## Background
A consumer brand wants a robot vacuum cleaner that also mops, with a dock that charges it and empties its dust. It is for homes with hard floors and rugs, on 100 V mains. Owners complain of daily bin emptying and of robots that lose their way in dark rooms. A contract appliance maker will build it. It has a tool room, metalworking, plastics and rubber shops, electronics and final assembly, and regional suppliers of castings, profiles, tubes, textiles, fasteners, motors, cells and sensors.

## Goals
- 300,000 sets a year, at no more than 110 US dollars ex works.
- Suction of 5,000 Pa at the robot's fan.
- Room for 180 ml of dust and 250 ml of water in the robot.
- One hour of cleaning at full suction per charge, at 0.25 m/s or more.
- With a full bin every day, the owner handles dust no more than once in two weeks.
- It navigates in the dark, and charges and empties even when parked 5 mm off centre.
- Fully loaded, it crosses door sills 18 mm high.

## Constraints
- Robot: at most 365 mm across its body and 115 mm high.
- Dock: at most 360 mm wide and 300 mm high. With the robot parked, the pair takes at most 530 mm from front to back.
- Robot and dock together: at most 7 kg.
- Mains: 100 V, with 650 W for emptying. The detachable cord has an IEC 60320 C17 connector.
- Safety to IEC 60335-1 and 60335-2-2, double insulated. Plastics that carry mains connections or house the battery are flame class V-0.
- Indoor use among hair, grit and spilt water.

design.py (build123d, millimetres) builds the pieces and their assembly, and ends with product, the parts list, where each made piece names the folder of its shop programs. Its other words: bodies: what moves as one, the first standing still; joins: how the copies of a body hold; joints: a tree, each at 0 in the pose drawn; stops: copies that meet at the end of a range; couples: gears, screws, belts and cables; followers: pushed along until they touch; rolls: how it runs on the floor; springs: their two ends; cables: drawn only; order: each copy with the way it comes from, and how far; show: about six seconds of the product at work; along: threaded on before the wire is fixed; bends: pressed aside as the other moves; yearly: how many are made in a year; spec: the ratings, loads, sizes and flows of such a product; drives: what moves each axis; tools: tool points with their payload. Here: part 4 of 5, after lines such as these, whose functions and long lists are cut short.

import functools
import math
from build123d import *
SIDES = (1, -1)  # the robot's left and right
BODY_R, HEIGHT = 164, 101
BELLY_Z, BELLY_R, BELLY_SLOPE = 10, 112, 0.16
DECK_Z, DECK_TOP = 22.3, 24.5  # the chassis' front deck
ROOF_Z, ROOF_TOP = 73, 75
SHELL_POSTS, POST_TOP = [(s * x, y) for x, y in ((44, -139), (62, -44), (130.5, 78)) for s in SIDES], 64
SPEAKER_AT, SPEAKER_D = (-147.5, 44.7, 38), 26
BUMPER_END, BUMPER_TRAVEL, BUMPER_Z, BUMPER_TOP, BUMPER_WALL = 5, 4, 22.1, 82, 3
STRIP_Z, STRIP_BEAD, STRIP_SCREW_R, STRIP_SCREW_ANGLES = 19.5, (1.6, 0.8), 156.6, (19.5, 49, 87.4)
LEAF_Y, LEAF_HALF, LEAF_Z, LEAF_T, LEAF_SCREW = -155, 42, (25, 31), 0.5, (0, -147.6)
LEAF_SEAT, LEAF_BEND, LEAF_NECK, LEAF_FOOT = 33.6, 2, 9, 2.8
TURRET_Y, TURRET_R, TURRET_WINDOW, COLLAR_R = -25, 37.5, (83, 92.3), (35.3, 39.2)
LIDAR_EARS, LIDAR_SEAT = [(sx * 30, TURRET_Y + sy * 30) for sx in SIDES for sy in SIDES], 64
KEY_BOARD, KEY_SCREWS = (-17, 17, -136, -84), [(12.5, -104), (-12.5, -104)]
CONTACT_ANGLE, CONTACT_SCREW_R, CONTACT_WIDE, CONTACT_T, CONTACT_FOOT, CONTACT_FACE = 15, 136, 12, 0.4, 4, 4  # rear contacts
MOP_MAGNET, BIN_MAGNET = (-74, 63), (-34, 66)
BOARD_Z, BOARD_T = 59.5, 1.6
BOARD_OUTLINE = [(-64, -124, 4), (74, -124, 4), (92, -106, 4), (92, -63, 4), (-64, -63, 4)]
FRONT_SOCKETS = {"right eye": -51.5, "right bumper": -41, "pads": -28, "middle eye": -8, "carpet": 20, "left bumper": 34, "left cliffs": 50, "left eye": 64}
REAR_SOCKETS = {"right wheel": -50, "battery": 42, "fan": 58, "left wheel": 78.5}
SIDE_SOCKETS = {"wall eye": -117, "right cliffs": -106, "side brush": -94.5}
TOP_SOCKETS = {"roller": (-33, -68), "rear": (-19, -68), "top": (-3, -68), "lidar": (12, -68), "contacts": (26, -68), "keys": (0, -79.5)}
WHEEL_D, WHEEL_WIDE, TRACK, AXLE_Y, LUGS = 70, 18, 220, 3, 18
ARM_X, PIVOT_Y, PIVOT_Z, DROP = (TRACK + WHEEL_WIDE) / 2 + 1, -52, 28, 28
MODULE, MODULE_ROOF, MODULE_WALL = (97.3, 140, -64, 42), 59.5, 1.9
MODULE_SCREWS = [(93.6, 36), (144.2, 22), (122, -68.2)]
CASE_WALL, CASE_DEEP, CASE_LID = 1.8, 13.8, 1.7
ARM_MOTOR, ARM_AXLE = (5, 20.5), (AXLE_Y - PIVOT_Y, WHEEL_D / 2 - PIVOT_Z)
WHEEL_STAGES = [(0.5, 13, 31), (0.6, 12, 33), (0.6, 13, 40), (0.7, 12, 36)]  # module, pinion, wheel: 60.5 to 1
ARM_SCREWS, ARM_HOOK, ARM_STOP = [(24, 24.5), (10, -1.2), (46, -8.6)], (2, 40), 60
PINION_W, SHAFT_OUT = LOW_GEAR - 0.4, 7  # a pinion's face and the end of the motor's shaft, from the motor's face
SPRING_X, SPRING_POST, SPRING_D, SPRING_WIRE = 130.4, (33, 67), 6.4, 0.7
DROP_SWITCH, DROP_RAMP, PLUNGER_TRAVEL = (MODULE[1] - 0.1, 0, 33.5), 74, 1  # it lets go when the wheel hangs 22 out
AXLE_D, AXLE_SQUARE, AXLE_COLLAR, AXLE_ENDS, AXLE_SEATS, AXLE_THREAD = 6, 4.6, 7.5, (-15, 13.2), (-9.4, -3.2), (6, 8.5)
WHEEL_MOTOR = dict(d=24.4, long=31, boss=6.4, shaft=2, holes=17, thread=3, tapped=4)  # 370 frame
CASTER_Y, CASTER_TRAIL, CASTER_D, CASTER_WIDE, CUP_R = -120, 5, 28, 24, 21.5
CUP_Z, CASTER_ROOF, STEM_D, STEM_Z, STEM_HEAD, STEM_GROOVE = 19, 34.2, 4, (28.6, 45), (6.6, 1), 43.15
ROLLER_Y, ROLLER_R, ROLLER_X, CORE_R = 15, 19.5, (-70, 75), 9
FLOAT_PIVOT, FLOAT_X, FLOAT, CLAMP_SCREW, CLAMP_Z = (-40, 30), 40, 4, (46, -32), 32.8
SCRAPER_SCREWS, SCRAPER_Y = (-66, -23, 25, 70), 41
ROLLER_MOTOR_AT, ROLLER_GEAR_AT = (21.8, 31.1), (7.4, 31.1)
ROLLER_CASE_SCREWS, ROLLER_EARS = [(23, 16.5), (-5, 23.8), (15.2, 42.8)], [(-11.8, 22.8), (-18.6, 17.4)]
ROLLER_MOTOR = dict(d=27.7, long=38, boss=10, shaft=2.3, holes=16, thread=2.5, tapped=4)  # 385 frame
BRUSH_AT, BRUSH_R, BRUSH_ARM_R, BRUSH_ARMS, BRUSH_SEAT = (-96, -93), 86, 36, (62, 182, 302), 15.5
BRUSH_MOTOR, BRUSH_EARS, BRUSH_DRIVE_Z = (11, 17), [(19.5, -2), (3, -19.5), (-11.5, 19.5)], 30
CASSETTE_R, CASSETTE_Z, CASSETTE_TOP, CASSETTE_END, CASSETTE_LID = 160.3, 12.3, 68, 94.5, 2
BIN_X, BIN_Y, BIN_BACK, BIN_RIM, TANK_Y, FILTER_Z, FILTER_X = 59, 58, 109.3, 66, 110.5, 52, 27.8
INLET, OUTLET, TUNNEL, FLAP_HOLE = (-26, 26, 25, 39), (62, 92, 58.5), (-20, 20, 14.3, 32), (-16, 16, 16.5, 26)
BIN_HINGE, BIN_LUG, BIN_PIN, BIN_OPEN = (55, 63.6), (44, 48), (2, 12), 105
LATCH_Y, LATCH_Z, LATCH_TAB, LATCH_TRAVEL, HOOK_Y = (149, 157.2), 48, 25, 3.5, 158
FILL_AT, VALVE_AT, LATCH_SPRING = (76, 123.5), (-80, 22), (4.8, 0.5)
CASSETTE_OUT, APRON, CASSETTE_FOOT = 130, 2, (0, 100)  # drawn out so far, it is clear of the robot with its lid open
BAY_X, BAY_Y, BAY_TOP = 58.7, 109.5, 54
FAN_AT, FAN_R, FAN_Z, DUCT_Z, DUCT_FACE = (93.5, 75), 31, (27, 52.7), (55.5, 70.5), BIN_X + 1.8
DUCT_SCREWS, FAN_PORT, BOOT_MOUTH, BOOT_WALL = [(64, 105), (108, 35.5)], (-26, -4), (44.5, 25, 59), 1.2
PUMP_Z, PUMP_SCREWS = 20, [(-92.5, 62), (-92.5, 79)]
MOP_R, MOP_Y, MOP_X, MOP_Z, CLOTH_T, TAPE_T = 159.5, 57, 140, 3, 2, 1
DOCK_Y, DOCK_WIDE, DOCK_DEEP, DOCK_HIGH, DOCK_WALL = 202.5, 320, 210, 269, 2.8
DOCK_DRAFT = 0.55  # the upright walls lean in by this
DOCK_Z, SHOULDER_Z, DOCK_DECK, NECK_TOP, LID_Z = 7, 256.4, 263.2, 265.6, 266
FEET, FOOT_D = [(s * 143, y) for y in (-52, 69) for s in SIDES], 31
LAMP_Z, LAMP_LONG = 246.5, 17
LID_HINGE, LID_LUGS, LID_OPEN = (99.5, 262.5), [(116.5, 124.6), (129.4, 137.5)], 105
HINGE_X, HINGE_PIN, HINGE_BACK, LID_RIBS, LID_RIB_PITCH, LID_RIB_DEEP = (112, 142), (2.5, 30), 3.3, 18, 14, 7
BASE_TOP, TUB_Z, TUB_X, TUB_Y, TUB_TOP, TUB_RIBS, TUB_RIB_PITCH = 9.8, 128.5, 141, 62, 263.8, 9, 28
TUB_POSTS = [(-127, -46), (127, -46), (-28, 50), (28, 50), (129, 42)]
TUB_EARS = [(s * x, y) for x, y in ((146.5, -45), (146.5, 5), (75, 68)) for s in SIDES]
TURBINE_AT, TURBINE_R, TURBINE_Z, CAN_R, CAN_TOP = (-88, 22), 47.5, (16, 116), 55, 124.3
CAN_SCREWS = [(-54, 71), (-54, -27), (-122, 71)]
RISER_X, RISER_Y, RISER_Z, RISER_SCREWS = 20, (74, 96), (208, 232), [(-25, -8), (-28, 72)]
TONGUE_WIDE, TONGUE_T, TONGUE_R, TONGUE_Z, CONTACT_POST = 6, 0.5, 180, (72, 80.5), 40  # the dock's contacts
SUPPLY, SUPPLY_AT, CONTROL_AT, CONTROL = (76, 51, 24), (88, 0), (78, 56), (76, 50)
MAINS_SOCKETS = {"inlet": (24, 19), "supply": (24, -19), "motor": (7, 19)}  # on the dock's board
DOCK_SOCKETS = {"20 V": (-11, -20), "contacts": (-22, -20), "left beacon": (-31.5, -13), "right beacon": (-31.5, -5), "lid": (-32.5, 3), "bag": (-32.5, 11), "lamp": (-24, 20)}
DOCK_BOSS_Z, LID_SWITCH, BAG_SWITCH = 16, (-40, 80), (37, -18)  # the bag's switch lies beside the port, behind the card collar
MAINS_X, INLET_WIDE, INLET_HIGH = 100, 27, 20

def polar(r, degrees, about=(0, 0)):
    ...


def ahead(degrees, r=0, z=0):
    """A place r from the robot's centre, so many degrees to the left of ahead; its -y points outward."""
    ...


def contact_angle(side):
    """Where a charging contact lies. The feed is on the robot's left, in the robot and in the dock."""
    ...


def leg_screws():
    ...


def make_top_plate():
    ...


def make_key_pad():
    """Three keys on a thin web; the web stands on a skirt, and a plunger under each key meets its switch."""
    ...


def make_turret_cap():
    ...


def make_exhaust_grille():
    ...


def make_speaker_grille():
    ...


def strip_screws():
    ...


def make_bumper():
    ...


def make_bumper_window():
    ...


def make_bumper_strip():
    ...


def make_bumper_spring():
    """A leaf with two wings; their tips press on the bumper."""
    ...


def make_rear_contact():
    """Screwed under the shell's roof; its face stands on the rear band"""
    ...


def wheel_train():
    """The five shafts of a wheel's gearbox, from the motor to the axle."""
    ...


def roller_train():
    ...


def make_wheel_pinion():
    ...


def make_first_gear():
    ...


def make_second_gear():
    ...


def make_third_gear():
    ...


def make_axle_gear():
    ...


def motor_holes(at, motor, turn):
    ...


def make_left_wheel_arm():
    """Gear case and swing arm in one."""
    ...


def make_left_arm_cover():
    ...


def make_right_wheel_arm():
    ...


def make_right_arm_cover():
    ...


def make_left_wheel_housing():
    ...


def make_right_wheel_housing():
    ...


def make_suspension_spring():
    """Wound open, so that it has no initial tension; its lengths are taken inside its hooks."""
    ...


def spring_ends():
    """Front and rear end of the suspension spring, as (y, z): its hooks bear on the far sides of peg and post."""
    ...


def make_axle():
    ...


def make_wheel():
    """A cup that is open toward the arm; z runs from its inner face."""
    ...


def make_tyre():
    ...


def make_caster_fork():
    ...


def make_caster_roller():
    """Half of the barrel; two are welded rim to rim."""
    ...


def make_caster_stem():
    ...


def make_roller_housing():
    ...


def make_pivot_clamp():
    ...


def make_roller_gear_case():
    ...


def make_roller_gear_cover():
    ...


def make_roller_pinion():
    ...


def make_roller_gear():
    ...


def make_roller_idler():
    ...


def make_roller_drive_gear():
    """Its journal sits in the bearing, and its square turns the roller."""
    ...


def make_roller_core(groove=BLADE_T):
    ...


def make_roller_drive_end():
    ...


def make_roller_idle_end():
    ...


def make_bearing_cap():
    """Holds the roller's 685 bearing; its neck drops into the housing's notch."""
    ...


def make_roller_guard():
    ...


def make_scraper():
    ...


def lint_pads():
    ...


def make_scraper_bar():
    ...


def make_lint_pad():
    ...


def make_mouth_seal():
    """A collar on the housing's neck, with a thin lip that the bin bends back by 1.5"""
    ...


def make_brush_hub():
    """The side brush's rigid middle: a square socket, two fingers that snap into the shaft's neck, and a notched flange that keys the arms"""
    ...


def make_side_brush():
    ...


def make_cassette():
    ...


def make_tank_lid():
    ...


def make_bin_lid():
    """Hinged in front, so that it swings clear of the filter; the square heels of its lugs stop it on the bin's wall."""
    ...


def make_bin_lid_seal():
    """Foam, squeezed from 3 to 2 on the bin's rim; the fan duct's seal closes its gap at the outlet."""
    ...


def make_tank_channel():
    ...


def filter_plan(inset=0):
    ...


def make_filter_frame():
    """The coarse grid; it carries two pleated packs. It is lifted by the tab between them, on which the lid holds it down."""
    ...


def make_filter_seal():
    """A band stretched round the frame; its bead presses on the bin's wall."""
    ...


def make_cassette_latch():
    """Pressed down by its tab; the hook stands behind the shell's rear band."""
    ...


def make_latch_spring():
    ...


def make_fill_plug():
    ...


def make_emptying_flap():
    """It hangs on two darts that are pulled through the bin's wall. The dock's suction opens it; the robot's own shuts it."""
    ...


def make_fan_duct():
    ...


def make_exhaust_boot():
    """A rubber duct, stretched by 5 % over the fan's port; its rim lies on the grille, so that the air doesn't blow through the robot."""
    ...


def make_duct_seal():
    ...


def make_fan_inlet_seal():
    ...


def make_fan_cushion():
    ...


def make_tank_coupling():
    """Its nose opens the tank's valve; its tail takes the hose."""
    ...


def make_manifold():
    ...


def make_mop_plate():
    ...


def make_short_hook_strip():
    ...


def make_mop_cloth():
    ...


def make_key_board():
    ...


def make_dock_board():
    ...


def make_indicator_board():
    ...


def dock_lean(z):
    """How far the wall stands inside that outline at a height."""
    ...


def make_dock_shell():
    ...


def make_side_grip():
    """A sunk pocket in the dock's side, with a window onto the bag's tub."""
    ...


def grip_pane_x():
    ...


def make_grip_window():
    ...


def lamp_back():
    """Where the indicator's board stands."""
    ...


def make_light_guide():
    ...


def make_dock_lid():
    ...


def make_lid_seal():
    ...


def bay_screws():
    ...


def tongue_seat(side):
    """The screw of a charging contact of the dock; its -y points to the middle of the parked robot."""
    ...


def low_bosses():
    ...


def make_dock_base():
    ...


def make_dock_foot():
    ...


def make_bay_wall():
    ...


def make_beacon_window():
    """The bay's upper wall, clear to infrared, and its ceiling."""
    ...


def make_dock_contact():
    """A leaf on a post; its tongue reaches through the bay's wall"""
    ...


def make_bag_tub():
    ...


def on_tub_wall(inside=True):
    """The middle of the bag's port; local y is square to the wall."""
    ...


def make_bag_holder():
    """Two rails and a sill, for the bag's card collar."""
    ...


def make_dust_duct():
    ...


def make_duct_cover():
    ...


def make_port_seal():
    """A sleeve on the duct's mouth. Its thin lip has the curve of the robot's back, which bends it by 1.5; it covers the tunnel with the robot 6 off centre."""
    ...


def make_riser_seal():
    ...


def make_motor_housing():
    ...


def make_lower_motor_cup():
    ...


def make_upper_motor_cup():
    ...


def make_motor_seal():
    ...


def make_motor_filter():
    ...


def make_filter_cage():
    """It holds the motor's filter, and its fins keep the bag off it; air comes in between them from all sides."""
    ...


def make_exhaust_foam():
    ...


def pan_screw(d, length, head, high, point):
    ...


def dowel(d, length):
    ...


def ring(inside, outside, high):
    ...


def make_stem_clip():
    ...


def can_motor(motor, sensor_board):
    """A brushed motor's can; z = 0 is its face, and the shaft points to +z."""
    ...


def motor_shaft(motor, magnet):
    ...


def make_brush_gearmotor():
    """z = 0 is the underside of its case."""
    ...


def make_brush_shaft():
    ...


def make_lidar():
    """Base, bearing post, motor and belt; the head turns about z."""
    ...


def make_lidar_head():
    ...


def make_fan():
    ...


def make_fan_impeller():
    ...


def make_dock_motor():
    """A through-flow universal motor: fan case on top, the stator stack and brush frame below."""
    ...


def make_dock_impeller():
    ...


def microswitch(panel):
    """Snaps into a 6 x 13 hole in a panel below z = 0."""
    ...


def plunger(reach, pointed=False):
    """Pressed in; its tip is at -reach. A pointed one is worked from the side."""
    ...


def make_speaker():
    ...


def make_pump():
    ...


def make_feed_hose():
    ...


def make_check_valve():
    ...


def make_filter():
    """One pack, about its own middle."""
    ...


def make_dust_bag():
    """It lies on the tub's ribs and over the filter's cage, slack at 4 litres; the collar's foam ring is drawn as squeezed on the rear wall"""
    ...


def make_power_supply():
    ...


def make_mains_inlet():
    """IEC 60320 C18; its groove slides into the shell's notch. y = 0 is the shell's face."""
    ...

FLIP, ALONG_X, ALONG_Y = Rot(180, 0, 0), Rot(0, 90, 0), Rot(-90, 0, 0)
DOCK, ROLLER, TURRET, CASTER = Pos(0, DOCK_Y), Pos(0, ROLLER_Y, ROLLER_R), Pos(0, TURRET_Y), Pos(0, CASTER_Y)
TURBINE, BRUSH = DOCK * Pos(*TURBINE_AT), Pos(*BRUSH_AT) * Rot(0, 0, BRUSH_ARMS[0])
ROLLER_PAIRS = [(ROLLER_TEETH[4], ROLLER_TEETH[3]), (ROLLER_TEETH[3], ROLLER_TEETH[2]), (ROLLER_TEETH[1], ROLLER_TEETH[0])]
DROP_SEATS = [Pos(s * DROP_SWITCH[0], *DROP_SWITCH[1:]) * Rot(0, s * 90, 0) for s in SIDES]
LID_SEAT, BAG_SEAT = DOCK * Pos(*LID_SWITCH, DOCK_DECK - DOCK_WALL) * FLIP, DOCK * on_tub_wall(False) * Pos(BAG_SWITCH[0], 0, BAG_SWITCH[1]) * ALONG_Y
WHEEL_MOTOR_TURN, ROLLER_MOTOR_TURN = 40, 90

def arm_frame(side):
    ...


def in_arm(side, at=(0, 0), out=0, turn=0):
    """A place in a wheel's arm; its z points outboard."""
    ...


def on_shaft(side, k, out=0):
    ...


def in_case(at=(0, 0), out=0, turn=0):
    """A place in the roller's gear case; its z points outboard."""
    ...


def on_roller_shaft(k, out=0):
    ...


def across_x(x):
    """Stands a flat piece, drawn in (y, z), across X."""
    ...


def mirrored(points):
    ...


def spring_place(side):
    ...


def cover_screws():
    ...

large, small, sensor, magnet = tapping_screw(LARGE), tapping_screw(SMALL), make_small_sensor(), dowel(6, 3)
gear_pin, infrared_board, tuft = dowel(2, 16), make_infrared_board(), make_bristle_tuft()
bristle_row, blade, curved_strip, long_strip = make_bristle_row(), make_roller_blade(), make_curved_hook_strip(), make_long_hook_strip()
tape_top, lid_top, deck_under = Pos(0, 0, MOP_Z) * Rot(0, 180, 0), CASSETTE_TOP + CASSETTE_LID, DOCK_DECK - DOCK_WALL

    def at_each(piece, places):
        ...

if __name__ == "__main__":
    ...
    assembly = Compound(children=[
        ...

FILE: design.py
        *[Pos(x, y, POST_TOP - 2) * FLIP * large for x, y in SHELL_POSTS],  # Shell screw
        Location() * make_top_plate(),  # Top plate-1
        Location() * make_exhaust_grille(),  # Exhaust grille-1
        Location() * make_speaker_grille(),  # Speaker grille-1
        Pos(*SPEAKER_AT) * ALONG_X * make_speaker(),  # Speaker-1
        *at_each(make_rear_contact(), [ahead(contact_angle(s), CONTACT_SCREW_R, ROOF_Z) for s in SIDES]),  # Rear contact
        *[ahead(contact_angle(s), CONTACT_SCREW_R, ROOF_Z - CONTACT_T) * FLIP * small for s in SIDES],  # Rear contact screw
        Pos(0, 0, ROOF_TOP) * make_key_board(),  # Key board-1
        *[Pos(x, y, ROOF_TOP + 1) * small for x, y in KEY_SCREWS],  # Key board screw
        Location() * make_key_pad(),  # Key pad-1
        TURRET * make_turret_cap(),  # Turret cap-1
        *[Pos(x, y, ROOF_TOP + 2) * small for x, y in leg_screws()],  # Turret screw
        TURRET * make_lidar(),  # Lidar base-1
        TURRET * make_lidar_head(),  # Lidar head-1
        *[Pos(x, y, LIDAR_SEAT - 1.6) * FLIP * small for x, y in LIDAR_EARS],  # Lidar screw
        Location() * make_bumper(),  # Bumper-1
        Location() * make_bumper_window(),  # Bumper window-1
        Location() * make_bumper_strip(),  # Bumper strip-1
        *[Pos(x, y, STRIP_Z + 1.3) * FLIP * small for x, y in strip_screws()],  # Strip screw
        Location() * make_bumper_spring(),  # Bumper spring-1
        Pos(*LEAF_SCREW, LEAF_SEAT + LEAF_T) * small,  # Leaf screw-1
        Location() * make_left_wheel_housing(),  # Left wheel housing-1
        Location() * make_right_wheel_housing(),  # Right wheel housing-1
        *[Pos(x, y, DECK_TOP + 2.5) * large for x, y in mirrored(MODULE_SCREWS)],  # Module screw
        *at_each(dowel(4, 45), [in_arm(s, out=(MODULE[0] + MODULE[1] - 45) / 2 - ARM_X) for s in SIDES]),  # Pivot rod
        *at_each(microswitch(MODULE_WALL), DROP_SEATS),  # Drop switch
        *at_each(plunger(DROP_SWITCH[0] - ARM_X - CASE_DEEP - CASE_LID), DROP_SEATS),  # Drop plunger
        *at_each(make_suspension_spring(), [spring_place(s) for s in SIDES]),  # Suspension spring
        arm_frame(1) * make_left_wheel_arm(),  # Left wheel arm-1
        arm_frame(-1) * make_right_wheel_arm(),  # Right wheel arm-1
        arm_frame(1) * make_left_arm_cover(),  # Left arm cover-1
        arm_frame(-1) * make_right_arm_cover(),  # Right arm cover-1
        *[in_arm(s, at, CASE_DEEP + CASE_LID) * small for s in SIDES for at in ARM_SCREWS],  # Arm screw
        *at_each(can_motor(WHEEL_MOTOR, True), [in_arm(s, ARM_MOTOR, 0, WHEEL_MOTOR_TURN) for s in SIDES]),  # Wheel motor
        *at_each(motor_shaft(WHEEL_MOTOR, True), [on_shaft(s, 0) for s in SIDES]),  # Wheel rotor
        *at_each(pan_screw(3, 5, 5.6, 2.4, 0.36), [in_arm(s, at, CASE_WALL) for s in SIDES for at in motor_holes(ARM_MOTOR, WHEEL_MOTOR, WHEEL_MOTOR_TURN)]),  # Wheel motor screw
        *at_each(make_wheel_pinion(), [on_shaft(s, 0, PINION_W) for s in SIDES]),  # Wheel pinion
        *at_each(make_first_gear(), [on_shaft(s, 1) for s in SIDES]),  # First gear
        *at_each(make_second_gear(), [on_shaft(s, 2) for s in SIDES]),  # Second gear
        *at_each(make_third_gear(), [on_shaft(s, 3) for s in SIDES]),  # Third gear
        *at_each(make_axle_gear(), [on_shaft(s, 4) for s in SIDES]),  # Axle gear
        *[in_arm(s, at, 0.1) * gear_pin for s in SIDES for at in wheel_train()[1:4]],  # Gear pin
        *at_each(make_axle(), [on_shaft(s, 4) for s in SIDES]),  # Axle
        *at_each(ring(8.6, 13, 5), [on_shaft(s, 4, out) for s in SIDES for out in AXLE_SEATS]),  # Axle bearing outer ring
        *at_each(ring(6, 8.2, 5), [on_shaft(s, 4, out) for s in SIDES for out in AXLE_SEATS]),  # Axle bearing inner ring
        *at_each(make_wheel(), [on_shaft(s, 4, -WHEEL_WIDE - 1) for s in SIDES]),  # Wheel
        *at_each(make_tyre(), [on_shaft(s, 4, -WHEEL_WIDE - 1) for s in SIDES]),  # Tyre
        *at_each(pan_screw(3, 6, 5.6, 2.4, 0.36), [on_shaft(s, 4, AXLE_ENDS[0] - 1.6) * FLIP for s in SIDES]),  # Wheel screw
        CASTER * make_caster_fork(),  # Caster fork-1
        CASTER * make_caster_stem(),  # Caster stem-1
        CASTER * Pos(0, 0, STEM_GROOVE - 0.2) * make_stem_clip(),  # Stem clip-1
        CASTER * Pos(-15, CASTER_TRAIL, CASTER_D / 2) * ALONG_X * dowel(3, 30),  # Caster pin-1
        *at_each(make_caster_roller(), [CASTER * Pos(0, CASTER_TRAIL, CASTER_D / 2) * Rot(0, 90 * s, 0) for s in SIDES]),  # Caster roller
        Location() * make_roller_housing(),  # Roller housing-1
        *at_each(make_pivot_clamp(), [Pos(x, y, CLAMP_Z) for x, y in mirrored([CLAMP_SCREW])]),  # Pivot clamp
        *[Pos(x, y, CLAMP_Z + 1.8) * small for x, y in mirrored([CLAMP_SCREW])],  # Clamp screw
        Location() * make_mouth_seal(),  # Mouth seal-1
        in_case() * make_roller_gear_case(),  # Roller gear case-1
        *[in_case(at, CASE_WALL) * small for at in ROLLER_EARS],  # Gear case screw
        in_case() * make_roller_gear_cover(),  # Roller gear cover-1
        *[in_case(at, CASE_DEEP + CASE_LID) * small for at in ROLLER_CASE_SCREWS],  # Gear cover screw
        in_case(ROLLER_MOTOR_AT, 0, ROLLER_MOTOR_TURN) * can_motor(ROLLER_MOTOR, False),  # Roller motor-1
        on_roller_shaft(0) * motor_shaft(ROLLER_MOTOR, False),  # Roller rotor-1
        *at_each(pan_screw(2.5, 5, 5, 2.1, 0.3), [in_case(at, CASE_WALL) for at in motor_holes(ROLLER_MOTOR_AT, ROLLER_MOTOR, ROLLER_MOTOR_TURN)]),  # Roller motor screw
        on_roller_shaft(0, PINION_W) * make_roller_pinion(),  # Roller pinion-1
        on_roller_shaft(1) * make_roller_gear(),  # Roller gear-1
        on_roller_shaft(2) * make_roller_idler(),  # Roller idler-1
        on_roller_shaft(3) * make_roller_drive_gear(),  # Roller drive gear-1
        *[in_case(at, 0.1) * gear_pin for at in roller_train()[1:3]],  # Roller gear pin
        in_case(out=-2.6) * ring(11, 16, 5),  # Drive bearing outer ring-1
        in_case(out=-2.6) * ring(8, 10.6, 5),  # Drive bearing inner ring-1
        ROLLER * make_roller_core(),  # Roller core-1
        ROLLER * make_roller_drive_end(),  # Roller drive end-1
        ROLLER * make_roller_idle_end(),  # Roller idle end-1
        *[ROLLER * Rot(a, 0, 0) * bristle_row for a in (0, 180)],  # Bristle row
        *[ROLLER * Rot(a, 0, 0) * blade for a in (90, 270)],  # Roller blade
        ROLLER * Pos(ROLLER_X[1] + 3) * ALONG_X * ring(7.3, 11, 5),  # Idle bearing outer ring-1
        ROLLER * Pos(ROLLER_X[1] + 3) * ALONG_X * ring(5, 6.9, 5),  # Idle bearing inner ring-1
        ROLLER * Pos(ROLLER_X[1] + 3) * ALONG_X * make_bearing_cap(),  # Bearing cap-1
        Location() * make_roller_guard(),  # Roller guard-1
        Location() * make_scraper(),  # Scraper-1
        Location() * make_scraper_bar(),  # Scraper bar-1
        *[Pos(x, SCRAPER_Y, 4.9) * FLIP * small for x in SCRAPER_SCREWS],  # Scraper screw
        *at_each(make_lint_pad(), [Pos(x, y, 3.2) for x, y in lint_pads()]),  # Lint pad
        Pos(*BRUSH_AT, BRUSH_DRIVE_Z) * make_brush_gearmotor(),  # Brush gearmotor-1
        BRUSH * make_brush_shaft(),  # Brush shaft-1
        *[Pos(*BRUSH_AT) * Pos(x, y, BRUSH_DRIVE_Z + 1.6) * small for x, y in BRUSH_EARS],  # Gearmotor screw
        BRUSH * make_brush_hub(),  # Brush hub-1
        BRUSH * make_side_brush(),  # Side brush-1
        *[Pos(*BRUSH_AT) * Rot(0, 0, a) * tuft for a in BRUSH_ARMS],  # Bristle tuft
        Pos(*FAN_AT) * make_fan(),  # Suction fan-1
        Pos(*FAN_AT) * make_fan_impeller(),  # Fan impeller-1
        Location() * make_exhaust_boot(),  # Exhaust boot-1
        Pos(*FAN_AT, FAN_Z[0] - 2.2) * make_fan_cushion(),  # Fan cushion-1
        Pos(*FAN_AT, DUCT_Z[0] - 4) * make_fan_inlet_seal(),  # Fan inlet seal-1
        Location() * make_fan_duct(),  # Fan duct-1
        *[Pos(x, y, DUCT_Z[1]) * small for x, y in DUCT_SCREWS],  # Fan duct screw
        across_x(DUCT_FACE - 3) * make_duct_seal(),  # Duct seal-1
        Location() * make_pump(),  # Water pump-1
        *[Pos(x, y, PUMP_Z + 1.6) * small for x, y in PUMP_SCREWS],  # Pump screw
        Pos(VALVE_AT[0], BAY_Y + 1.4, VALVE_AT[1]) * ALONG_Y * make_tank_coupling(),  # Tank coupling-1
        Pos(VALVE_AT[0], 92, VALVE_AT[1]) * ALONG_Y * ring(3, 5, 12),  # Suction hose-1
        Location() * make_feed_hose(),  # Feed hose-1
        Location() * make_manifold(),  # Manifold-1
        Location() * make_cassette(),  # Cassette-1
        Location() * make_tank_channel(),  # Tank channel-1
        Location() * make_tank_lid(),  # Tank lid-1
        Pos(*FILL_AT, lid_top - 1.5) * make_fill_plug(),  # Fill plug-1
        Pos(VALVE_AT[0], TANK_Y - 0.4, VALVE_AT[1]) * ALONG_Y * make_check_valve(),  # Check valve-1
        Plane.XZ.offset(-TANK_Y - 3.4).location * make_emptying_flap(),  # Emptying flap-1
        Location() * make_filter_frame(),  # Filter frame-1
        Location() * make_filter_seal(),  # Filter seal-1
        *at_each(make_filter(), [Pos(s * FILTER_X, filter_plan().center().Y) for s in SIDES]),  # Filter
        Location() * make_bin_lid(),  # Bin lid-1

        Pos(0, 0, CASSETTE_TOP - 3) * make_bin_lid_seal(),  # Bin lid seal-1
        *at_each(dowel(*BIN_PIN), [Pos(s * (sum(BIN_LUG) - BIN_PIN[1]) / 2, *BIN_HINGE) * Rot(0, s * 90, 0) for s in SIDES]),  # Bin lid pin
        Location() * make_cassette_latch(),  # Cassette latch-1
        Pos(0, sum(LATCH_Y) / 2, TUNNEL[3] + 1.8) * make_latch_spring(),  # Latch spring-1
        Pos(*MOP_MAGNET, BELLY_Z - 3.2) * magnet,  # Magnet-1
        Pos(*BIN_MAGNET, lid_top - 3) * magnet,  # Magnet-2
        Location() * make_mop_plate(),  # Mop plate-1
        *[place * curved_strip for place in (Pos(0, 0, CLOTH_T), tape_top)],  # Curved hook strip
        *[place * long_strip for place in (Pos(0, 0, CLOTH_T), tape_top)],  # Long hook strip
        Pos(0, 0, CLOTH_T) * make_short_hook_strip(),  # Short hook strip-1
        Location() * make_mop_cloth(),  # Mop cloth-1
        DOCK * make_dock_base(),  # Dock base-1
        *at_each(make_dock_foot(), [DOCK * Pos(x, y) for x, y in FEET]),  # Dock foot
        DOCK * make_dock_shell(),  # Dock shell-1
        *[DOCK * Pos(x, y, DOCK_DECK) * large for x, y in TUB_EARS],  # Dock shell screw
        DOCK * make_side_grip(),  # Side grip-1
        DOCK * across_x(grip_pane_x() - 1) * make_grip_window(),  # Grip window-1
        DOCK * make_light_guide(),  # Light guide-1
        DOCK * Pos(0, lamp_back() + 1, LAMP_Z) * Rot(90, 0, 0) * make_indicator_board(),  # Indicator board-1
        DOCK * make_dock_lid(),  # Dock lid-1
        DOCK * Pos(0, 0, LID_Z - 3) * make_lid_seal(),  # Lid seal-1
        *at_each(dowel(*HINGE_PIN), [DOCK * Pos(s * HINGE_X[0], *LID_HINGE) * Rot(0, s * 90, 0) for s in SIDES]),  # Hinge pin
        LID_SEAT * microswitch(DOCK_WALL),  # Lid switch-1
        LID_SEAT * plunger(LID_Z - deck_under),  # Lid plunger-1
        DOCK * make_bay_wall(),  # Bay wall-1
        *[DOCK * Pos(x, y, DOCK_BOSS_Z + 2.4) * large for x, y in bay_screws()],  # Bay wall screw
        DOCK * make_beacon_window(),  # Beacon window-1
        *at_each(make_dock_contact(), [DOCK * tongue_seat(s) for s in SIDES]),  # Dock contact
        *[DOCK * tongue_seat(s) * Pos(0, 0, TONGUE_T) * small for s in SIDES],  # Dock contact screw
        DOCK * make_bag_tub(),  # Bag tub-1
        *[DOCK * Pos(x, y, TUB_Z + 2.5) * large for x, y in TUB_POSTS],  # Tub screw
        BAG_SEAT * microswitch(2.4),  # Bag switch-1
        BAG_SEAT * plunger(4.4, pointed=True),  # Bag plunger-1
        DOCK * on_tub_wall() * make_bag_holder(),  # Bag holder-1
        DOCK * make_dust_bag(),  # Dust bag-1
        DOCK * make_dust_duct(),  # Dust duct-1
        DOCK * make_duct_cover(),  # Duct cover-1
        *[DOCK * Pos(x, y, TUNNEL[2] + 4.4) * large for x, y in RISER_SCREWS],  # Dust duct screw
        DOCK * make_port_seal(),  # Port seal-1
        DOCK * on_tub_wall(False) * ALONG_Y * make_riser_seal(),  # Riser seal-1
        DOCK * make_motor_housing(),  # Motor housing-1
        *[DOCK * Pos(x, y, DOCK_BOSS_Z + 2.4) * large for x, y in CAN_SCREWS],  # Motor housing screw
        TURBINE * make_dock_motor(),  # Dock motor-1
        TURBINE * make_dock_impeller(),  # Dock impeller-1
        TURBINE * make_lower_motor_cup(),  # Lower motor cup-1
        TURBINE * make_upper_motor_cup(),  # Upper motor cup-1
        TURBINE * Pos(0, 0, CAN_TOP) * make_motor_seal(),  # Motor seal-1
        TURBINE * Pos(0, 0, TUB_Z + 2.5) * make_motor_filter(),  # Motor filter-1
        TURBINE * Pos(0, 0, TUB_Z + 2.5) * make_filter_cage(),  # Filter cage-1
        DOCK * across_x(-154) * make_exhaust_foam(),  # Exhaust foam-1
        DOCK * Pos(*SUPPLY_AT, DOCK_BOSS_Z) * Rot(0, 0, 180) * make_power_supply(),  # Power supply-1
        DOCK * Pos(*CONTROL_AT, DOCK_BOSS_Z) * make_dock_board(),  # Dock board-1
        *[DOCK * Pos(x, y, DOCK_BOSS_Z + BOARD_T) * small for x, y in low_bosses()],  # Dock board screw
        DOCK * Pos(MAINS_X, DOCK_DEEP / 2 - dock_lean(BASE_TOP), BASE_TOP) * make_mains_inlet(),  # Mains inlet-1
    ])


# ---------------------------------------------------------------- product
WHITE, BLACK, GREY, SMOKE = "#f2f3f5 plastic", "#161617 plastic", "#c9cbce plastic", "#0b0b0d plastic"
MADE = {
    ("ABS", WHITE): "Top shell, Top plate, Turret cap, Exhaust grille, Speaker grille, Bumper, Dock lid, Side grip",
    ("ABS V0", WHITE): "Dock shell, Dock base",
    ("ABS", BLACK): "Left wheel cover, Right wheel cover, Bumper strip, Left wheel housing, Right wheel housing, Wheel, Roller housing, "
                    "Roller core, Roller guard, Scraper bar, Fan duct, Mop plate, Brush hub",
    ("ABS V0", BLACK): "Bottom cover, Bay wall",
    ("ABS", "#2a2c30 plastic"): "Cassette, Tank lid, Tank channel, Bin lid, Filter frame, Tank coupling",  # a smoked grade that infrared passes, drawn opaque
    ("ABS", GREY): "Bag tub, Bag holder, Filter cage, Dust duct, Duct cover",
    ("PC-ABS V0", BLACK): "Chassis, Manifold, Motor housing",
    ("PC", SMOKE): "Bumper window, Beacon window",
    ("PC", "#2f9be8 plastic"): "Light guide",
    ("PC", "#8f9296 plastic"): "Grip window",
    ("PA6-GF30", BLACK): "Left wheel arm, Right wheel arm, Left arm cover, Right arm cover, Roller gear case, Roller gear cover",
    ("PA6", BLACK): "Caster roller",
    ("acetal (POM)", "#ecebe4 plastic"): "Wheel pinion, First gear, Second gear, Third gear, Axle gear, Roller pinion, Roller gear, Roller idler, Roller drive gear, Pivot clamp",
    ("acetal (POM)", BLACK): "Caster fork, Roller drive end, Roller idle end, Bearing cap",
    ("acetal (POM)", "#6a5bb0 plastic"): "Cassette latch",
    ("TPE", "black rubber"): "Tyre, Roller blade, Scraper, Side brush",
    ("silicone", WHITE): "Key pad",
    ("silicone", "black rubber"): "Mouth seal, Fill plug, Emptying flap, Filter seal",
    ("rubber EPDM", "black rubber"): "Port seal, Exhaust boot, Lower motor cup, Upper motor cup",
    ("rubber EPDM", "#b9bbbd rubber"): "Dock foot",
    ("foam", "#2b2b2b rubber"): "Battery pad, Fan cushion, Fan inlet seal, Duct seal, Bin lid seal, Lid seal, Riser seal, Motor seal, Motor filter, Exhaust foam",  # the last two are open-celled
    ("felt", "#303030 felt"): "Lint pad",
    ("felt", "#4f9fc4 felt"): "Mop cloth",
    ("fabric", "#cfd0cc fabric"): "Curved hook strip, Long hook strip, Short hook strip",
    ("stainless steel 303", "stainless steel"): "Axle",
    ("cold-heading steel C10C", "zinc steel"): "Caster stem",
    ("spring steel", "spring steel"): "Suspension spring",
    ("stainless steel 304", "stainless steel"): "Latch spring",
    ("stainless spring steel 301", "stainless steel"): "Bumper spring",
    ("steel DC01", "nickel"): "Charging pad",
    ("phosphor bronze", "nickel"): "Rear contact, Dock contact",
    ("FR4", "green"): "Main board, Key board, Infrared board, Dock board, Indicator board",
}
STANDARD = {
    "TAPPING 2.9x9.5": "Cover screw, Shell screw, Module screw, Dock shell screw, Bay wall screw, Tub screw, Dust duct screw, Motor housing screw",
    "TAPPING 2.2x6.5": "Main board screw, Infrared board screw, Bumper sensor screw, Rear contact screw, Key board screw, Turret screw, Lidar screw, Strip screw, Leaf screw, Arm screw, "
                       "Clamp screw, Gear case screw, Gear cover screw, Scraper screw, Gearmotor screw, Fan duct screw, Pump screw, Dock contact screw, Dock board screw",
    "ISO7045 M3x5": "Wheel motor screw", "ISO7045 M3x6": "Wheel screw", "ISO7045 M2.5x5": "Roller motor screw",  # each is locked by a nylon patch
    "ISO2338 2x16": "Gear pin, Roller gear pin", "ISO2338 2x12": "Bin lid pin",
    "BEARING 686": "Axle bearing outer ring, Axle bearing inner ring", "BEARING 688": "Drive bearing outer ring, Drive bearing inner ring",
    "BEARING 685": "Idle bearing outer ring, Idle bearing inner ring", "DIN6799 3.2": "Stem clip", "MAGNET 6x3": "Magnet",
}
UNITS = {  # what is bought: its parts, each with grams, material and finish
    "brushed DC motor 370, 12 V 6000 rpm 1.5 A stall, with knurled shaft, Hall encoder and suppression capacitors": {"Wheel motor": (55, "steel", "zinc steel"), "Wheel rotor": (3, "steel", "steel")},
    "brushed DC motor 385, 14.4 V 8400 rpm 12 W, with knurled shaft and suppression capacitors": {"Roller motor": (80, "steel", "zinc steel"), "Roller rotor": (1.5, "steel", "steel")},
    "brushed DC gear motor 14.4 V 180 rpm 2 W, 45:1 gearbox, with necked square shaft and suppression capacitors": {"Brush gearmotor": (52, "ABS", BLACK), "Brush shaft": (3, "acetal (POM)", BLACK)},
    "360 degree laser scanner 5 V 2 W, with belt motor and index encoder": {"Lidar base": (100, "ABS", BLACK), "Lidar head": (50, "ABS", BLACK)},
    "brushless motor 14.4 V 30 W 18000 rpm with 5000 Pa blower fan, driver and speed signal": {"Suction fan": (115, "PBT-GF30", BLACK), "Fan impeller": (25, "PBT-GF30", BLACK)},
    "universal vacuum motor 100 V 650 W 30000 rpm, with thermal fuse and suppression capacitor": {"Dock motor": (860, "steel", "zinc steel"), "Dock impeller": (90, "steel", "aluminium")},
    "lithium-ion battery pack 14.4 V 5.2 Ah, 4S2P 18650, with protection board, thermistor and socket": {"Battery": (390, "PVC", "#2a5fb0 plastic")},
    "knurled pin 4 x 45, zinc-plated steel": {"Pivot rod": (4.4, "steel", "zinc steel")},
    "knurled pin 3 x 30, zinc-plated steel": {"Caster pin": (1.7, "steel", "zinc steel")},
    "knurled pin 2.5 x 30, zinc-plated steel": {"Hinge pin": (1.1, "steel", "zinc steel")},
    "diaphragm water pump 5 V 1 W": {"Water pump": (22, "ABS", WHITE)},
    "silicone hose 3 x 5, 12 long": {"Suction hose": (0.2, "silicone", "#e8e8e0 rubber")},
    "silicone hose 3 x 5, 60 long": {"Feed hose": (0.9, "silicone", "#e8e8e0 rubber")},
    "silicone slit valve, grommet for a 9 mm hole": {"Check valve": (0.7, "silicone", "#e8e8e0 rubber")},
    "pleated filter E11, 53 x 43 x 7": {"Filter": (4, "card", "#f4f4ee paper")},
    "fleece dust bag 5 L, with card collar and foam ring": {"Dust bag": (32, "felt", "#f4f4ee felt")},
    "nylon bristle strip 144 x 11": {"Bristle row": (2.5, "PA6", BLACK)},
    "nylon bristle tuft 56 long": {"Bristle tuft": (0.4, "PA6", BLACK)},
    "infrared cliff sensor 3.3 V, snap-in": {"Cliff sensor": (3, "ABS", SMOKE)},
    "ultrasonic carpet sensor 300 kHz 5 V": {"Carpet sensor": (3, "aluminium", GREY)},
    "slotted optical sensor 3.3 V": {"Bumper sensor": (1.5, "PC", BLACK)},
    "infrared receiver 38 kHz 3.3 V": {"Docking receiver": (0.5, "PC", SMOKE)},
    "Hall sensor 3.3 V": {"Hall sensor": (0.4, "PC", BLACK)},
    "snap-in microswitch 30 V 0.1 A, short plunger": {"Drop switch": (1.4, "PA6", BLACK), "Drop plunger": (0.1, "acetal (POM)", WHITE)},
    "snap-in microswitch 30 V 0.1 A, lid": {"Lid switch": (1.4, "PA6", BLACK), "Lid plunger": (0.1, "acetal (POM)", WHITE)},
    "snap-in microswitch 30 V 0.1 A, sealed, pointed plunger": {"Bag switch": (1.4, "PA6", BLACK), "Bag plunger": (0.1, "acetal (POM)", WHITE)},
    "speaker 28 mm 8 ohm 1 W": {"Speaker": (7, "steel", BLACK)},
    "open-frame power supply 100-240 V to 20 V 1.2 A, class II": {"Power supply": (105, "FR4", "green")},
    "mains inlet IEC 60320 C18, 10 A": {"Mains inlet": (6, "PA6", BLACK)},
}
pieces = {name: {"folder": name.lower().replace(" ", "_"), "material": material, "finish": finish} for (material, finish), names in MADE.items() for name in names.split(", ")}
pieces |= {name: {"bought": part} for part, names in STANDARD.items() for name in names.split(", ")}
pieces |= {name: {"bought": unit, "grams": grams, "material": material, "finish": finish} for unit, parts in UNITS.items() for name, (grams, material, finish) in parts.items()}
for name in ("Bumper spring", "Dock contact", "Bristle row", "Bristle tuft"):
    pieces[name]["flexible"] = True
pieces["Charging pad"]["set"] = True
for name, motor in (("Wheel motor", WHEEL_MOTOR), ("Roller motor", ROLLER_MOTOR)):
    pitch = {3: 0.5, 2.5: 0.45}[motor["thread"]]
    pieces[name]["threads"] = [{"male": False, "d": motor["thread"], "pitch": pitch, "from": [x, y, 0], "to": [x, y, -motor["tapped"]]} for x, y in motor_holes((0, 0), motor, 0)]


def one(names, k=1):
    return [f"{name}-{k}" for name in names.split(", ")]


def copies(name, count, lot=1):
    """So many copies of a piece; the second lot follows the first."""
    return [f"{name}-{k + 1}" for k in range((lot - 1) * count, lot * count)]


def point(place):
    return [round(v, 3) for v in place.position]


def hinge(name, on, at, axis, **more):
    return {"name": name, "type": "hinge", "on": on, "moves": name, "at": at, "axis": axis, **more}


def slide(name, on, at, axis, travel, **more):
    return {"name": name, "type": "slide", "on": on, "moves": name, "at": at, "axis": axis, "range": [0, travel], **more}


def put(what, way=None, travel=120, **more):
    return {"put": one(what) if isinstance(what, str) else what, **({"from": way, "travel": travel} if way else {}), **more}


def built(name, steps, way=None, travel=120, **more):
    """A group that is built aside, and then put in."""
    return [{"group": name, "steps": steps}, put(["@" + name], way, travel, **more)]


def fast(how, base, *others):
    return [[other, base, how] for other in others]


X, Y, Z = [1, 0, 0], [0, 1, 0], [0, 0, 1]
LEFT, RIGHT, BACK, FRONT, ABOVE, BELOW = X, [-1, 0, 0], Y, [0, -1, 0], Z, [0, 0, -1]
HANDS = ((1, "left", 1), (-1, "right", 2))  # side, its name, and the lot of its copies
GEARS = ("Wheel pinion", "First gear", "Second gear", "Third gear", "Axle gear")
SHAFTS = ("rotor", "first gear", "second gear", "third gear", "wheel")
bodies, joints, joins, couples, stops, springs, drives, modules = {"frame": ["Chassis-1"]}, [], [], [], [], [], [], []
for side, hand, k in HANDS:
    arm, cover, housing = (f"{hand.title()} {name}-1" for name in ("wheel arm", "arm cover", "wheel housing"))
    outer, inner, pins = copies("Axle bearing outer ring", 2, k), copies("Axle bearing inner ring", 2, k), copies("Gear pin", 3, k)
    names, out, inward = [f"{hand} {shaft}" for shaft in SHAFTS], [side, 0, 0], [-side, 0, 0]
    bodies[f"{hand} arm"] = [arm, cover, f"Wheel motor-{k}", *outer, *pins, *copies("Arm screw", 3, k), *copies("Wheel motor screw", 2, k)]
    bodies |= {name: one(gear_name, k) for name, gear_name in zip(names, GEARS)}
    bodies[names[0]] += one("Wheel rotor", k)
    bodies[names[4]] += one("Axle, Wheel, Tyre, Wheel screw", k) + inner
    joints += [hinge(f"{hand} arm", "frame", point(in_arm(side)), RIGHT, range=[0, DROP], lifted=True)]
    joints += [hinge(name, f"{hand} arm", point(on_shaft(side, i, 5)), X) for i, name in enumerate(names)]
    couples += [{"follows": names[i], "drive": names[i + 1], "ratio": -wheel / pinion, "between": [f"{GEARS[i]}-{k}", f"{GEARS[i + 1]}-{k}"]} for i, (_, pinion, wheel) in reversed(list(enumerate(WHEEL_STAGES)))]
    joins += fast("press", arm, *outer, *pins) + fast("press", f"Axle-{k}", *inner, f"Axle gear-{k}") + fast("press", f"Wheel rotor-{k}", f"Wheel pinion-{k}")
    joins += fast("overmould", f"Wheel-{k}", f"Tyre-{k}") + fast("press", housing, f"Pivot rod-{k}") + fast("snap", housing, f"Drop switch-{k}")
    stops += [{"joint": f"{hand} arm", "at": at, "between": [arm, housing]} for at in (0, DROP)]
    hook, anchor = ([side * SPRING_X, *end] for end in spring_ends())
    springs += [{"copy": f"Suspension spring-{k}", "from": [f"{hand} arm", hook], "to": ["frame", anchor]}]
    drives += [{"joint": names[4], "by": one("Wheel motor, Wheel rotor", k), "rated": 0.15, "peak": 0.6, "speed": 490}]
    gearbox = [
        put([arm]), *built(f"{hand} axle", [put(one("Axle", k)), put([outer[1], inner[1]], inward, 30)], out, 40), put([outer[0], inner[0]], inward, 20), put(pins, out, 20),
        put(one("Wheel motor, Wheel rotor", k), inward, 20), put(copies("Wheel motor screw", 2, k), out, 30),
        *(put(one(GEARS[i], k), out, 30) for i in (0, 1, 3, 2, 4)), put([cover], out, 20), put(copies("Arm screw", 3, k), out, 20),
        *built(f"{hand} wheel", [put(one("Wheel", k)), put(one("Tyre", k), out, 30)], inward, 40), put(one("Wheel screw", k), inward, 20)]
    swing_in = {"turn": {"at": point(in_arm(side)), "axis": RIGHT, "angle": DROP - 4}, "path": [[0, 0.5, -5], [0, 4, -6.5], [0, 0, -70]]}
    module = [put([housing]), *built(f"{hand} gearbox", gearbox, **swing_in), put(one("Pivot rod", k), out, 50), put(one("Drop switch, Drop plunger", k), out, 20), put(one("Suspension spring", k), ABOVE, 20)]
    modules += [*built(f"{hand} wheel module", module, ABOVE), put(copies("Module screw", 3, k), ABOVE)]

ROLLER_GEARS, ROLLER_SHAFTS = one("Roller pinion, Roller gear, Roller idler, Roller drive gear"), ("roller rotor", "roller gear", "roller idler", "roller")
bodies |= {
    "roller housing": one("Roller housing, Mouth seal, Roller gear case, Roller gear cover, Roller motor, Drive bearing outer ring, Idle bearing outer ring, Bearing cap, Roller guard, Scraper, Scraper bar")
    + copies("Gear case screw", 2) + copies("Gear cover screw", 3) + copies("Roller motor screw", 2) + copies("Roller gear pin", 2) + copies("Scraper screw", 4) + copies("Lint pad", 2),
    "roller rotor": one("Roller pinion, Roller rotor"), "roller gear": one("Roller gear"), "roller idler": one("Roller idler"),
    "roller": one("Roller drive gear, Drive bearing inner ring, Roller core, Roller drive end, Roller idle end, Idle bearing inner ring") + copies("Bristle row", 2) + copies("Roller blade", 2),
    "side brush": one("Brush shaft, Brush hub, Side brush") + copies("Bristle tuft", 3), "lidar": one("Lidar head"), "fan": one("Fan impeller"),
    "caster": one("Caster fork, Caster stem, Stem clip, Caster pin"), "caster roller": copies("Caster roller", 2),
    "bumper": one("Bumper, Bumper window, Bumper strip") + copies("Strip screw", 6),
    "cassette": one("Cassette, Tank lid, Tank channel, Fill plug, Check valve, Emptying flap, Filter frame, Filter seal, Latch spring") + copies("Filter", 2) + copies("Bin lid pin", 2),
    "latch": one("Cassette latch"), "bin lid": ["Bin lid-1", "Bin lid seal-1", "Magnet-2"],
    "dock": one("Dock base, Dock shell, Side grip, Grip window, Light guide, Indicator board, Lid switch, Bay wall, Beacon window, Bag tub, Bag switch, Bag holder, Dust duct, Duct cover, "
                "Port seal, Riser seal, Motor housing, Dock motor, Lower motor cup, Upper motor cup, Motor seal, Motor filter, Filter cage, Exhaust foam, Power supply, Dock board, Mains inlet")
    + [copy for name, count in (("Dock foot", 4), ("Dock shell screw", 6), ("Hinge pin", 2), ("Bay wall screw", 4), ("Dock contact", 2), ("Dock contact screw", 2), ("Tub screw", 5),
                                ("Dust duct screw", 2), ("Motor housing screw", 3), ("Dock board screw", 8)) for copy in copies(name, count)]
    + copies("Infrared board", 2, 3) + copies("Infrared board screw", 2, 3),
    "dock lid": one("Dock lid, Lid seal"), "dock fan": one("Dock impeller"), "dust bag": one("Dust bag"),
}
joints += [
    hinge("roller housing", "frame", [0, *FLOAT_PIVOT], X, range=[0, FLOAT]),
    *(hinge(name, "roller housing", point(on_roller_shaft(i, 5)), X) for i, name in enumerate(ROLLER_SHAFTS)),
    hinge("side brush", "frame", [*BRUSH_AT, BRUSH_DRIVE_Z], Z), hinge("lidar", "frame", [0, TURRET_Y, LIDAR_SEAT + 6], Z), hinge("fan", "frame", [*FAN_AT, FAN_Z[0]], Z),
    hinge("caster", "frame", [0, CASTER_Y, CASTER_ROOF + 4], Z), hinge("caster roller", "caster", [0, CASTER_Y + CASTER_TRAIL, CASTER_D / 2], X),
    slide("bumper", "frame", [0, -BODY_R, BUMPER_Z], Y, BUMPER_TRAVEL),  # it also yaws a little when struck at one side
    slide("dock", "frame", [0, BODY_R, TUNNEL[3]], Y, 400, loose=True),  # nothing joins them: the dock stands, and the robot drives off
    slide("cassette", "frame", [0, TANK_Y, CASSETTE_Z], Y, CASSETTE_OUT, comes_out=True, after={"latch": LATCH_TRAVEL, "dock": 400}),
    slide("latch", "cassette", [0, sum(LATCH_Y) / 2, LATCH_Z], BELOW, LATCH_TRAVEL),
    hinge("bin lid", "cassette", [0, *BIN_HINGE], LEFT, range=[0, BIN_OPEN], holds_by="hand", after={"latch": LATCH_TRAVEL, "dock": 400, "cassette": CASSETTE_OUT}),
    hinge("dock lid", "dock", point(DOCK * Pos(0, *LID_HINGE)), RIGHT, range=[0, LID_OPEN], holds_by="hand"),
    hinge("dock fan", "dock", point(TURBINE * Pos(0, 0, TURBINE_Z[1] - 30)), Z),
    slide("dust bag", "dock", point(DOCK * on_tub_wall()), [0, math.tan(math.radians(DOCK_DRAFT)), 1], 150, comes_out=True, holds_by="hand", after={"dock lid": LID_OPEN}),
]
SWITCHES = [("left drop switch", "frame", DROP_SEATS[0], RIGHT, "Drop plunger-1", "Left arm cover-1"), ("right drop switch", "frame", DROP_SEATS[1], LEFT, "Drop plunger-2", "Right arm cover-1"),
            ("lid switch", "dock", LID_SEAT, ABOVE, "Lid plunger-1", "Dock lid-1"), ("bag switch", "dock", BAG_SEAT, [0, -1, math.tan(math.radians(DOCK_DRAFT))], "Bag plunger-1", "Dust bag-1")]
bodies |= {name: [pin] for name, *_, pin, _ in SWITCHES}
joints += [slide(name, on, point(seat), way, PLUNGER_TRAVEL) for name, on, seat, way, _, _ in SWITCHES]
followers = [{"joint": name, "between": [pin, cam], "toward": 1} for name, *_, pin, cam in SWITCHES]
couples += [{"follows": ROLLER_SHAFTS[i], "drive": ROLLER_SHAFTS[i + 1], "ratio": -a / b, "between": ROLLER_GEARS[i:i + 2]} for i, (a, b) in zip((2, 1, 0), ROLLER_PAIRS)]
stops += [{"joint": "roller housing", "at": 0, "between": one("Roller housing, Chassis")}, {"joint": "roller housing", "at": FLOAT, "between": one("Roller housing, Top shell")}]
stops += [{"joint": "bumper", "at": at, "between": one("Bumper strip, Chassis")} for at in (0, BUMPER_TRAVEL)]
stops += [{"joint": "latch", "at": 0, "between": one("Cassette latch, Tank lid")}, {"joint": "latch", "at": LATCH_TRAVEL, "between": one("Cassette latch, Cassette")}]
stops += [{"joint": "cassette", "at": 0, "between": one("Cassette, Chassis")}, {"joint": "dock lid", "at": LID_OPEN, "between": one("Dock lid, Dock shell")}]
stops += [{"joint": "dust bag", "at": 0, "between": one("Dust bag, Bag tub")}, {"joint": "bin lid", "at": BIN_OPEN, "between": one("Bin lid, Cassette")}]
springs += [{"copy": "Latch spring-1", "from": ["cassette", [0, sum(LATCH_Y) / 2, TUNNEL[3] + 1.8]], "to": ["latch", [0, sum(LATCH_Y) / 2, CASSETTE_TOP - 1.8]]}]
drives += [
    {"joint": "roller", "by": one("Roller motor, Roller rotor"), "rated": 0.05, "peak": 0.15, "speed": 7800},
    {"joint": "side brush", "by": one("Brush gearmotor, Brush shaft"), "rated": 0.03, "peak": 0.1, "speed": 1080},
    {"joint": "lidar", "by": one("Lidar base, Lidar head"), "rated": 0.003, "peak": 0.01, "speed": 1800},
    {"joint": "fan", "by": one("Suction fan, Fan impeller"), "rated": 0.012, "peak": 0.03, "speed": 108000},
    {"joint": "dock fan", "by": one("Dock motor, Dock impeller"), "rated": 0.11, "peak": 0.3, "speed": 180000},
]
# Foams are self-adhesive
joins += [
    *fast("snap", "Chassis-1", *copies("Cliff sensor", 4), "Mop plate-1"), *fast("weld", "Chassis-1", "Manifold-1"),
    *fast("glue", "Chassis-1", "Tank coupling-1", "Carpet sensor-1", "Hall sensor-1", "Battery pad-2", "Fan cushion-1", *copies("Docking receiver", 2)),
    *fast("stake", "Bottom cover-1", *copies("Charging pad", 2)), *fast("glue", "Bottom cover-1", "Battery pad-1"),
    *fast("snap", "Top shell-1", "Top plate-1"), *fast("weld", "Top shell-1", "Exhaust grille-1", "Speaker grille-1"), *fast("glue", "Top shell-1", "Hall sensor-2"),
    *fast("glue", "Speaker grille-1", "Speaker-1"), *fast("glue", "Bumper-1", "Bumper window-1"), *fast("glue", "Fan duct-1", "Duct seal-1", "Fan inlet seal-1"),
    *fast("press", "Suction fan-1", "Exhaust boot-1"),
    *fast("press", "Caster fork-1", "Caster stem-1", "Caster pin-1"), *fast("snap", "Caster stem-1", "Stem clip-1"), *fast("weld", *copies("Caster roller", 2)),
    *fast("press", "Roller gear case-1", "Drive bearing outer ring-1", *copies("Roller gear pin", 2)), *fast("press", "Roller rotor-1", "Roller pinion-1"),
    *fast("press", "Roller drive gear-1", "Drive bearing inner ring-1"), *fast("press", "Roller idle end-1", "Idle bearing inner ring-1"), *fast("press", "Bearing cap-1", "Idle bearing outer ring-1"),
    *fast("press", "Roller core-1", "Roller drive end-1", "Roller idle end-1"), *fast("overmould", "Roller core-1", *copies("Roller blade", 2)),
    *fast("glue", "Roller core-1", *copies("Bristle row", 2)),
    *fast("snap", "Roller housing-1", "Roller guard-1"), *fast("press", "Roller housing-1", "Mouth seal-1"), *fast("glue", "Scraper bar-1", *copies("Lint pad", 2)),
    *fast("snap", "Brush shaft-1", "Brush hub-1"), *(["Side brush-1", insert, "overmould"] for insert in one("Brush hub") + copies("Bristle tuft", 3)),
    *fast("press", "Water pump-1", "Suction hose-1", "Feed hose-1"), *fast("press", "Tank coupling-1", "Suction hose-1"), *fast("press", "Chassis-1", "Feed hose-1"),
    *fast("weld", "Cassette-1", "Tank lid-1", "Tank channel-1"), *fast("press", "Cassette-1", "Check valve-1", "Filter seal-1", *copies("Bin lid pin", 2)), *fast("press", "Tank lid-1", "Fill plug-1"),
    *fast("snap", "Cassette-1", "Emptying flap-1"),
    *fast("press", "Filter frame-1", "Filter seal-1"), *fast("glue", "Filter frame-1", *copies("Filter", 2)), *fast("glue", "Bin lid-1", "Magnet-2", "Bin lid seal-1"), *fast("glue", "Mop plate-1", "Magnet-1"),
    *fast("glue", "Mop plate-1", *copies("Curved hook strip", 2), *copies("Long hook strip", 2), "Short hook strip-1"),
    *fast("glue", "Short hook strip-1", "Mop cloth-1"),  # hook and loop, on all five strips; it peels off by hand
    *fast("press", "Dock base-1", *copies("Dock foot", 4), "Lower motor cup-1"), *fast("press", "Dock shell-1", *copies("Hinge pin", 2)), *fast("snap", "Dock shell-1", "Lid switch-1"),
    *fast("glue", "Dock shell-1", "Side grip-1", "Light guide-1"), *fast("glue", "Side grip-1", "Grip window-1"), *fast("glue", "Light guide-1", "Indicator board-1"),
    *fast("glue", "Dock lid-1", "Lid seal-1"), *fast("glue", "Bay wall-1", "Beacon window-1"), *fast("weld", "Dust duct-1", "Duct cover-1"), *fast("glue", "Dust duct-1", "Port seal-1"),
    *fast("weld", "Bag tub-1", "Bag holder-1"), *fast("snap", "Bag tub-1", "Bag switch-1"), *fast("glue", "Bag tub-1", "Riser seal-1"), *fast("press", "Bag tub-1", "Filter cage-1"),
    *fast("press", "Filter cage-1", "Motor filter-1"),
    *fast("glue", "Motor housing-1", "Exhaust foam-1", "Motor seal-1"),
]

caster = [put("Caster fork"), put("Caster stem", BELOW, 40), *built("caster roller", [put("Caster roller"), put(["Caster roller-2"], RIGHT, 10)], BELOW, 40), put("Caster pin", LEFT, 40)]
roller = [put("Roller core"), *(put([copy], way, 20) for copy, way in zip(copies("Bristle row", 2) + copies("Roller blade", 2), (ABOVE, BELOW, FRONT, BACK))),
          put("Roller drive end", RIGHT, 20), put("Roller idle end", LEFT, 20), put("Idle bearing outer ring, Idle bearing inner ring", LEFT, 20), put("Bearing cap", LEFT, 20)]
roller_gearbox = [put("Roller gear case"), put("Drive bearing outer ring, Drive bearing inner ring", RIGHT, 30), put(copies("Roller gear pin", 2), RIGHT, 20), put("Roller motor, Roller rotor", LEFT, 20),
                  put(copies("Roller motor screw", 2), RIGHT, 30), *(put([gear_copy], RIGHT, 30) for gear_copy in ROLLER_GEARS), put("Roller gear cover", RIGHT, 20), put(copies("Gear cover screw", 3), RIGHT, 20)]
roller_unit = [put("Roller housing"), put("Mouth seal", BACK, 20), *built("roller", roller, BELOW, 50), *built("roller gearbox", roller_gearbox, RIGHT, 50), put(copies("Gear case screw", 2), RIGHT, 30)]
guard = [put("Roller guard"), put("Scraper", BELOW, 20), put("Scraper bar", BELOW, 20), put(copies("Scraper screw", 4), BELOW, 20), put(copies("Lint pad", 2), BELOW, 20)]
top = [put("Top shell"), put("Exhaust grille", BELOW, 60), *built("speaker grille", [put("Speaker grille"), put("Speaker", LEFT, 20)], BELOW, 60),
       *(put([copy], [*polar(1, contact_angle(s) - 90), 0], 40) for copy, s in zip(copies("Rear contact", 2), SIDES)), put(copies("Rear contact screw", 2), BELOW, 70),
       put("Lidar base, Lidar head", BELOW, 80), put(copies("Lidar screw", 4), BELOW, 60), put("Turret cap", ABOVE, 40), put(copies("Turret screw", 3), ABOVE, 40),
       put(["Key board-1", "Hall sensor-2"], ABOVE, 40), put(copies("Key board screw", 2), ABOVE, 40), put("Key pad", ABOVE, 40), put("Top plate", ABOVE, 40)]
cassette = [put("Cassette"), put("Tank channel", BELOW, 20), put("Check valve", FRONT, 20), put("Emptying flap", BACK, 60), put("Latch spring", ABOVE, 40), put("Cassette latch", ABOVE, 40),
            put("Tank lid", ABOVE, 20), put("Fill plug", ABOVE, 20), *built("filter", [put("Filter frame"), put("Filter seal", BELOW, 20), put(copies("Filter", 2), ABOVE, 20)], ABOVE, 40),
            *built("bin lid", [put("Bin lid"), put(["Magnet-2"], ABOVE, 10), put("Bin lid seal", BELOW, 10)], ABOVE, 20), put(["Bin lid pin-1"], LEFT, 20), put(["Bin lid pin-2"], RIGHT, 20)]
mop = [put("Mop plate"), put("Magnet", ABOVE, 20), put(copies("Curved hook strip", 2) + copies("Long hook strip", 2) + one("Short hook strip"), BELOW, 10), put("Mop cloth", BELOW, 10)]
dock_shell = [put("Dock shell"), *built("side grip", [put("Side grip"), put("Grip window", RIGHT, 10)], RIGHT, 30), *built("indicator", [put("Light guide"), put("Indicator board", BACK, 10)], BACK, 30), put("Lid switch, Lid plunger", BELOW, 30)]
tub = [put("Bag tub"), put("Bag switch, Bag plunger", BACK, 20), put(copies("Infrared board", 2, 3), BELOW, 20), put(copies("Infrared board screw", 2, 3), BELOW, 20), put("Bag holder", FRONT, 20), put("Riser seal", BACK, 10),
       *built("motor filter", [put("Filter cage"), put("Motor filter", BELOW, 10)], ABOVE, 150)]
dock = [
    put("Dock base"), put(copies("Dock foot", 4), BELOW, 20), put("Power supply, Dock board, Lower motor cup, Mains inlet", ABOVE, 140), put(copies("Dock board screw", 8), ABOVE, 140),
    put("Dock motor, Dock impeller", ABOVE, 140), put("Upper motor cup", ABOVE, 40), *built("motor housing", [put("Motor housing"), put("Exhaust foam", RIGHT, 20)], ABOVE, 140),
    put(copies("Motor housing screw", 3), ABOVE, 140), put("Motor seal", ABOVE, 20),
    *built("dust duct", [put("Dust duct"), put("Duct cover", LEFT, 20), put("Port seal", FRONT, 20)], ABOVE, 140), put(copies("Dust duct screw", 2), ABOVE, 240),
    put("Bay wall", ABOVE, 140), put(copies("Bay wall screw", 4), ABOVE, 140), *(put([copy], path=[[0, 0, 0.5], [*polar(14, contact_angle(s) - 90), 0], [0, 0, 100]]) for copy, s in zip(copies("Dock contact", 2), SIDES)), put(copies("Dock contact screw", 2), ABOVE, 100),
    put("Beacon window", ABOVE, 60), *built("bag tub", tub, ABOVE, 140), put(copies("Tub screw", 5), ABOVE, 150), *built("dock shell", dock_shell, ABOVE, 280), put(copies("Dock shell screw", 6), ABOVE, 30),
    put("Dust bag", ABOVE, 150), *built("dock lid", [put("Dock lid"), put("Lid seal", BELOW, 20)], ABOVE, 30), put(["Hinge pin-1"], LEFT, 55), put(["Hinge pin-2"], RIGHT, 55)]
order = [
    put("Chassis"), put(["Manifold-1", "Battery pad-2"], BELOW, 60), *built("caster", caster, BELOW, 60), put("Stem clip", BACK, 8),
    put(copies("Cliff sensor", 4) + copies("Bumper sensor", 2) + copies("Docking receiver", 2) + one("Carpet sensor, Hall sensor, Bumper spring, Brush gearmotor, Brush shaft, Fan cushion"), ABOVE),
    put(copies("Bumper sensor screw", 2) + copies("Gearmotor screw", 3) + one("Leaf screw"), ABOVE),
    put("Tank coupling", FRONT, 12), put("Suction hose", FRONT, 14), put("Water pump", path=[[0, -5, 0], [0, 0, 80]]), put(copies("Pump screw", 2), ABOVE), put("Feed hose", ABOVE),
    *modules, *built("roller unit", roller_unit, ABOVE), put(copies("Pivot clamp", 2), ABOVE), put(copies("Clamp screw", 2), ABOVE),
    *built("fan", [put("Suction fan, Fan impeller"), put("Exhaust boot", LEFT, 20)], ABOVE), *built("fan duct", [put("Fan duct"), put("Fan inlet seal", BELOW, 10), put("Duct seal", RIGHT, 10)], ABOVE), put(copies("Fan duct screw", 2), ABOVE),
    put(copies("Infrared board", 4), ABOVE), put(copies("Infrared board screw", 4), ABOVE), put("Main board", ABOVE), put(copies("Main board screw", 4), ABOVE),
    *built("cassette", cassette, BACK), *built("top", top, ABOVE), put(copies("Shell screw", 6), BELOW),
    *built("bumper", [put("Bumper"), put("Bumper window", FRONT, 170)], FRONT, 180), put("Bumper strip", BELOW, 40), put(copies("Strip screw", 6), BELOW, 40), put("Battery", BELOW, 60),
    *built("bottom cover", [put("Bottom cover"), put(copies("Charging pad", 2), BELOW, 20), put("Battery pad", ABOVE, 20)], BELOW, 40), put("Left wheel cover, Right wheel cover", BELOW, 40),
    put(copies("Cover screw", len(cover_screws())), BELOW, 40), *built("guard", guard, BELOW, 40),
    *built("side brush", [put("Side brush"), put("Brush hub", ABOVE, 20), *(put([tuft], [*polar(1, a), -0.27], 20) for tuft, a in zip(copies("Bristle tuft", 3), BRUSH_ARMS))], BELOW, 30),
    *built("mop", mop, BELOW, 30), *built("dock", dock, BACK, 200),
]


def end(place, at=(0, 0, 0), way=Z, body="frame"):
    """A terminal, and the way in which its cable leaves it."""
    here = (place * Pos(*at)).position
    return body, here, ((place * Pos(*at) * Pos(*way)).position - here).normalized()

def socket(name):
    z = BOARD_Z + BOARD_T
    if name in TOP_SOCKETS:
        return end(Pos(*TOP_SOCKETS[name], z + 4))
    if name in SIDE_SOCKETS:
        return end(Pos(BOARD_OUTLINE[0][0], SIDE_SOCKETS[name], z + 2.5), way=RIGHT)
    if name in FRONT_SOCKETS:
        return end(Pos(FRONT_SOCKETS[name], BOARD_OUTLINE[0][1], z + 2.5), way=FRONT)
    return end(Pos(REAR_SOCKETS[name], BOARD_OUTLINE[3][1] - 4 * (name in ("battery", "fan")), z + 3), way=BACK)


def dock_socket(name):
    return end(DOCK * Pos(*CONTROL_AT, DOCK_BOSS_Z + BOARD_T), (*MAINS_SOCKETS[name], 16) if name in MAINS_SOCKETS else (*DOCK_SOCKETS[name], 4.5), body="dock")
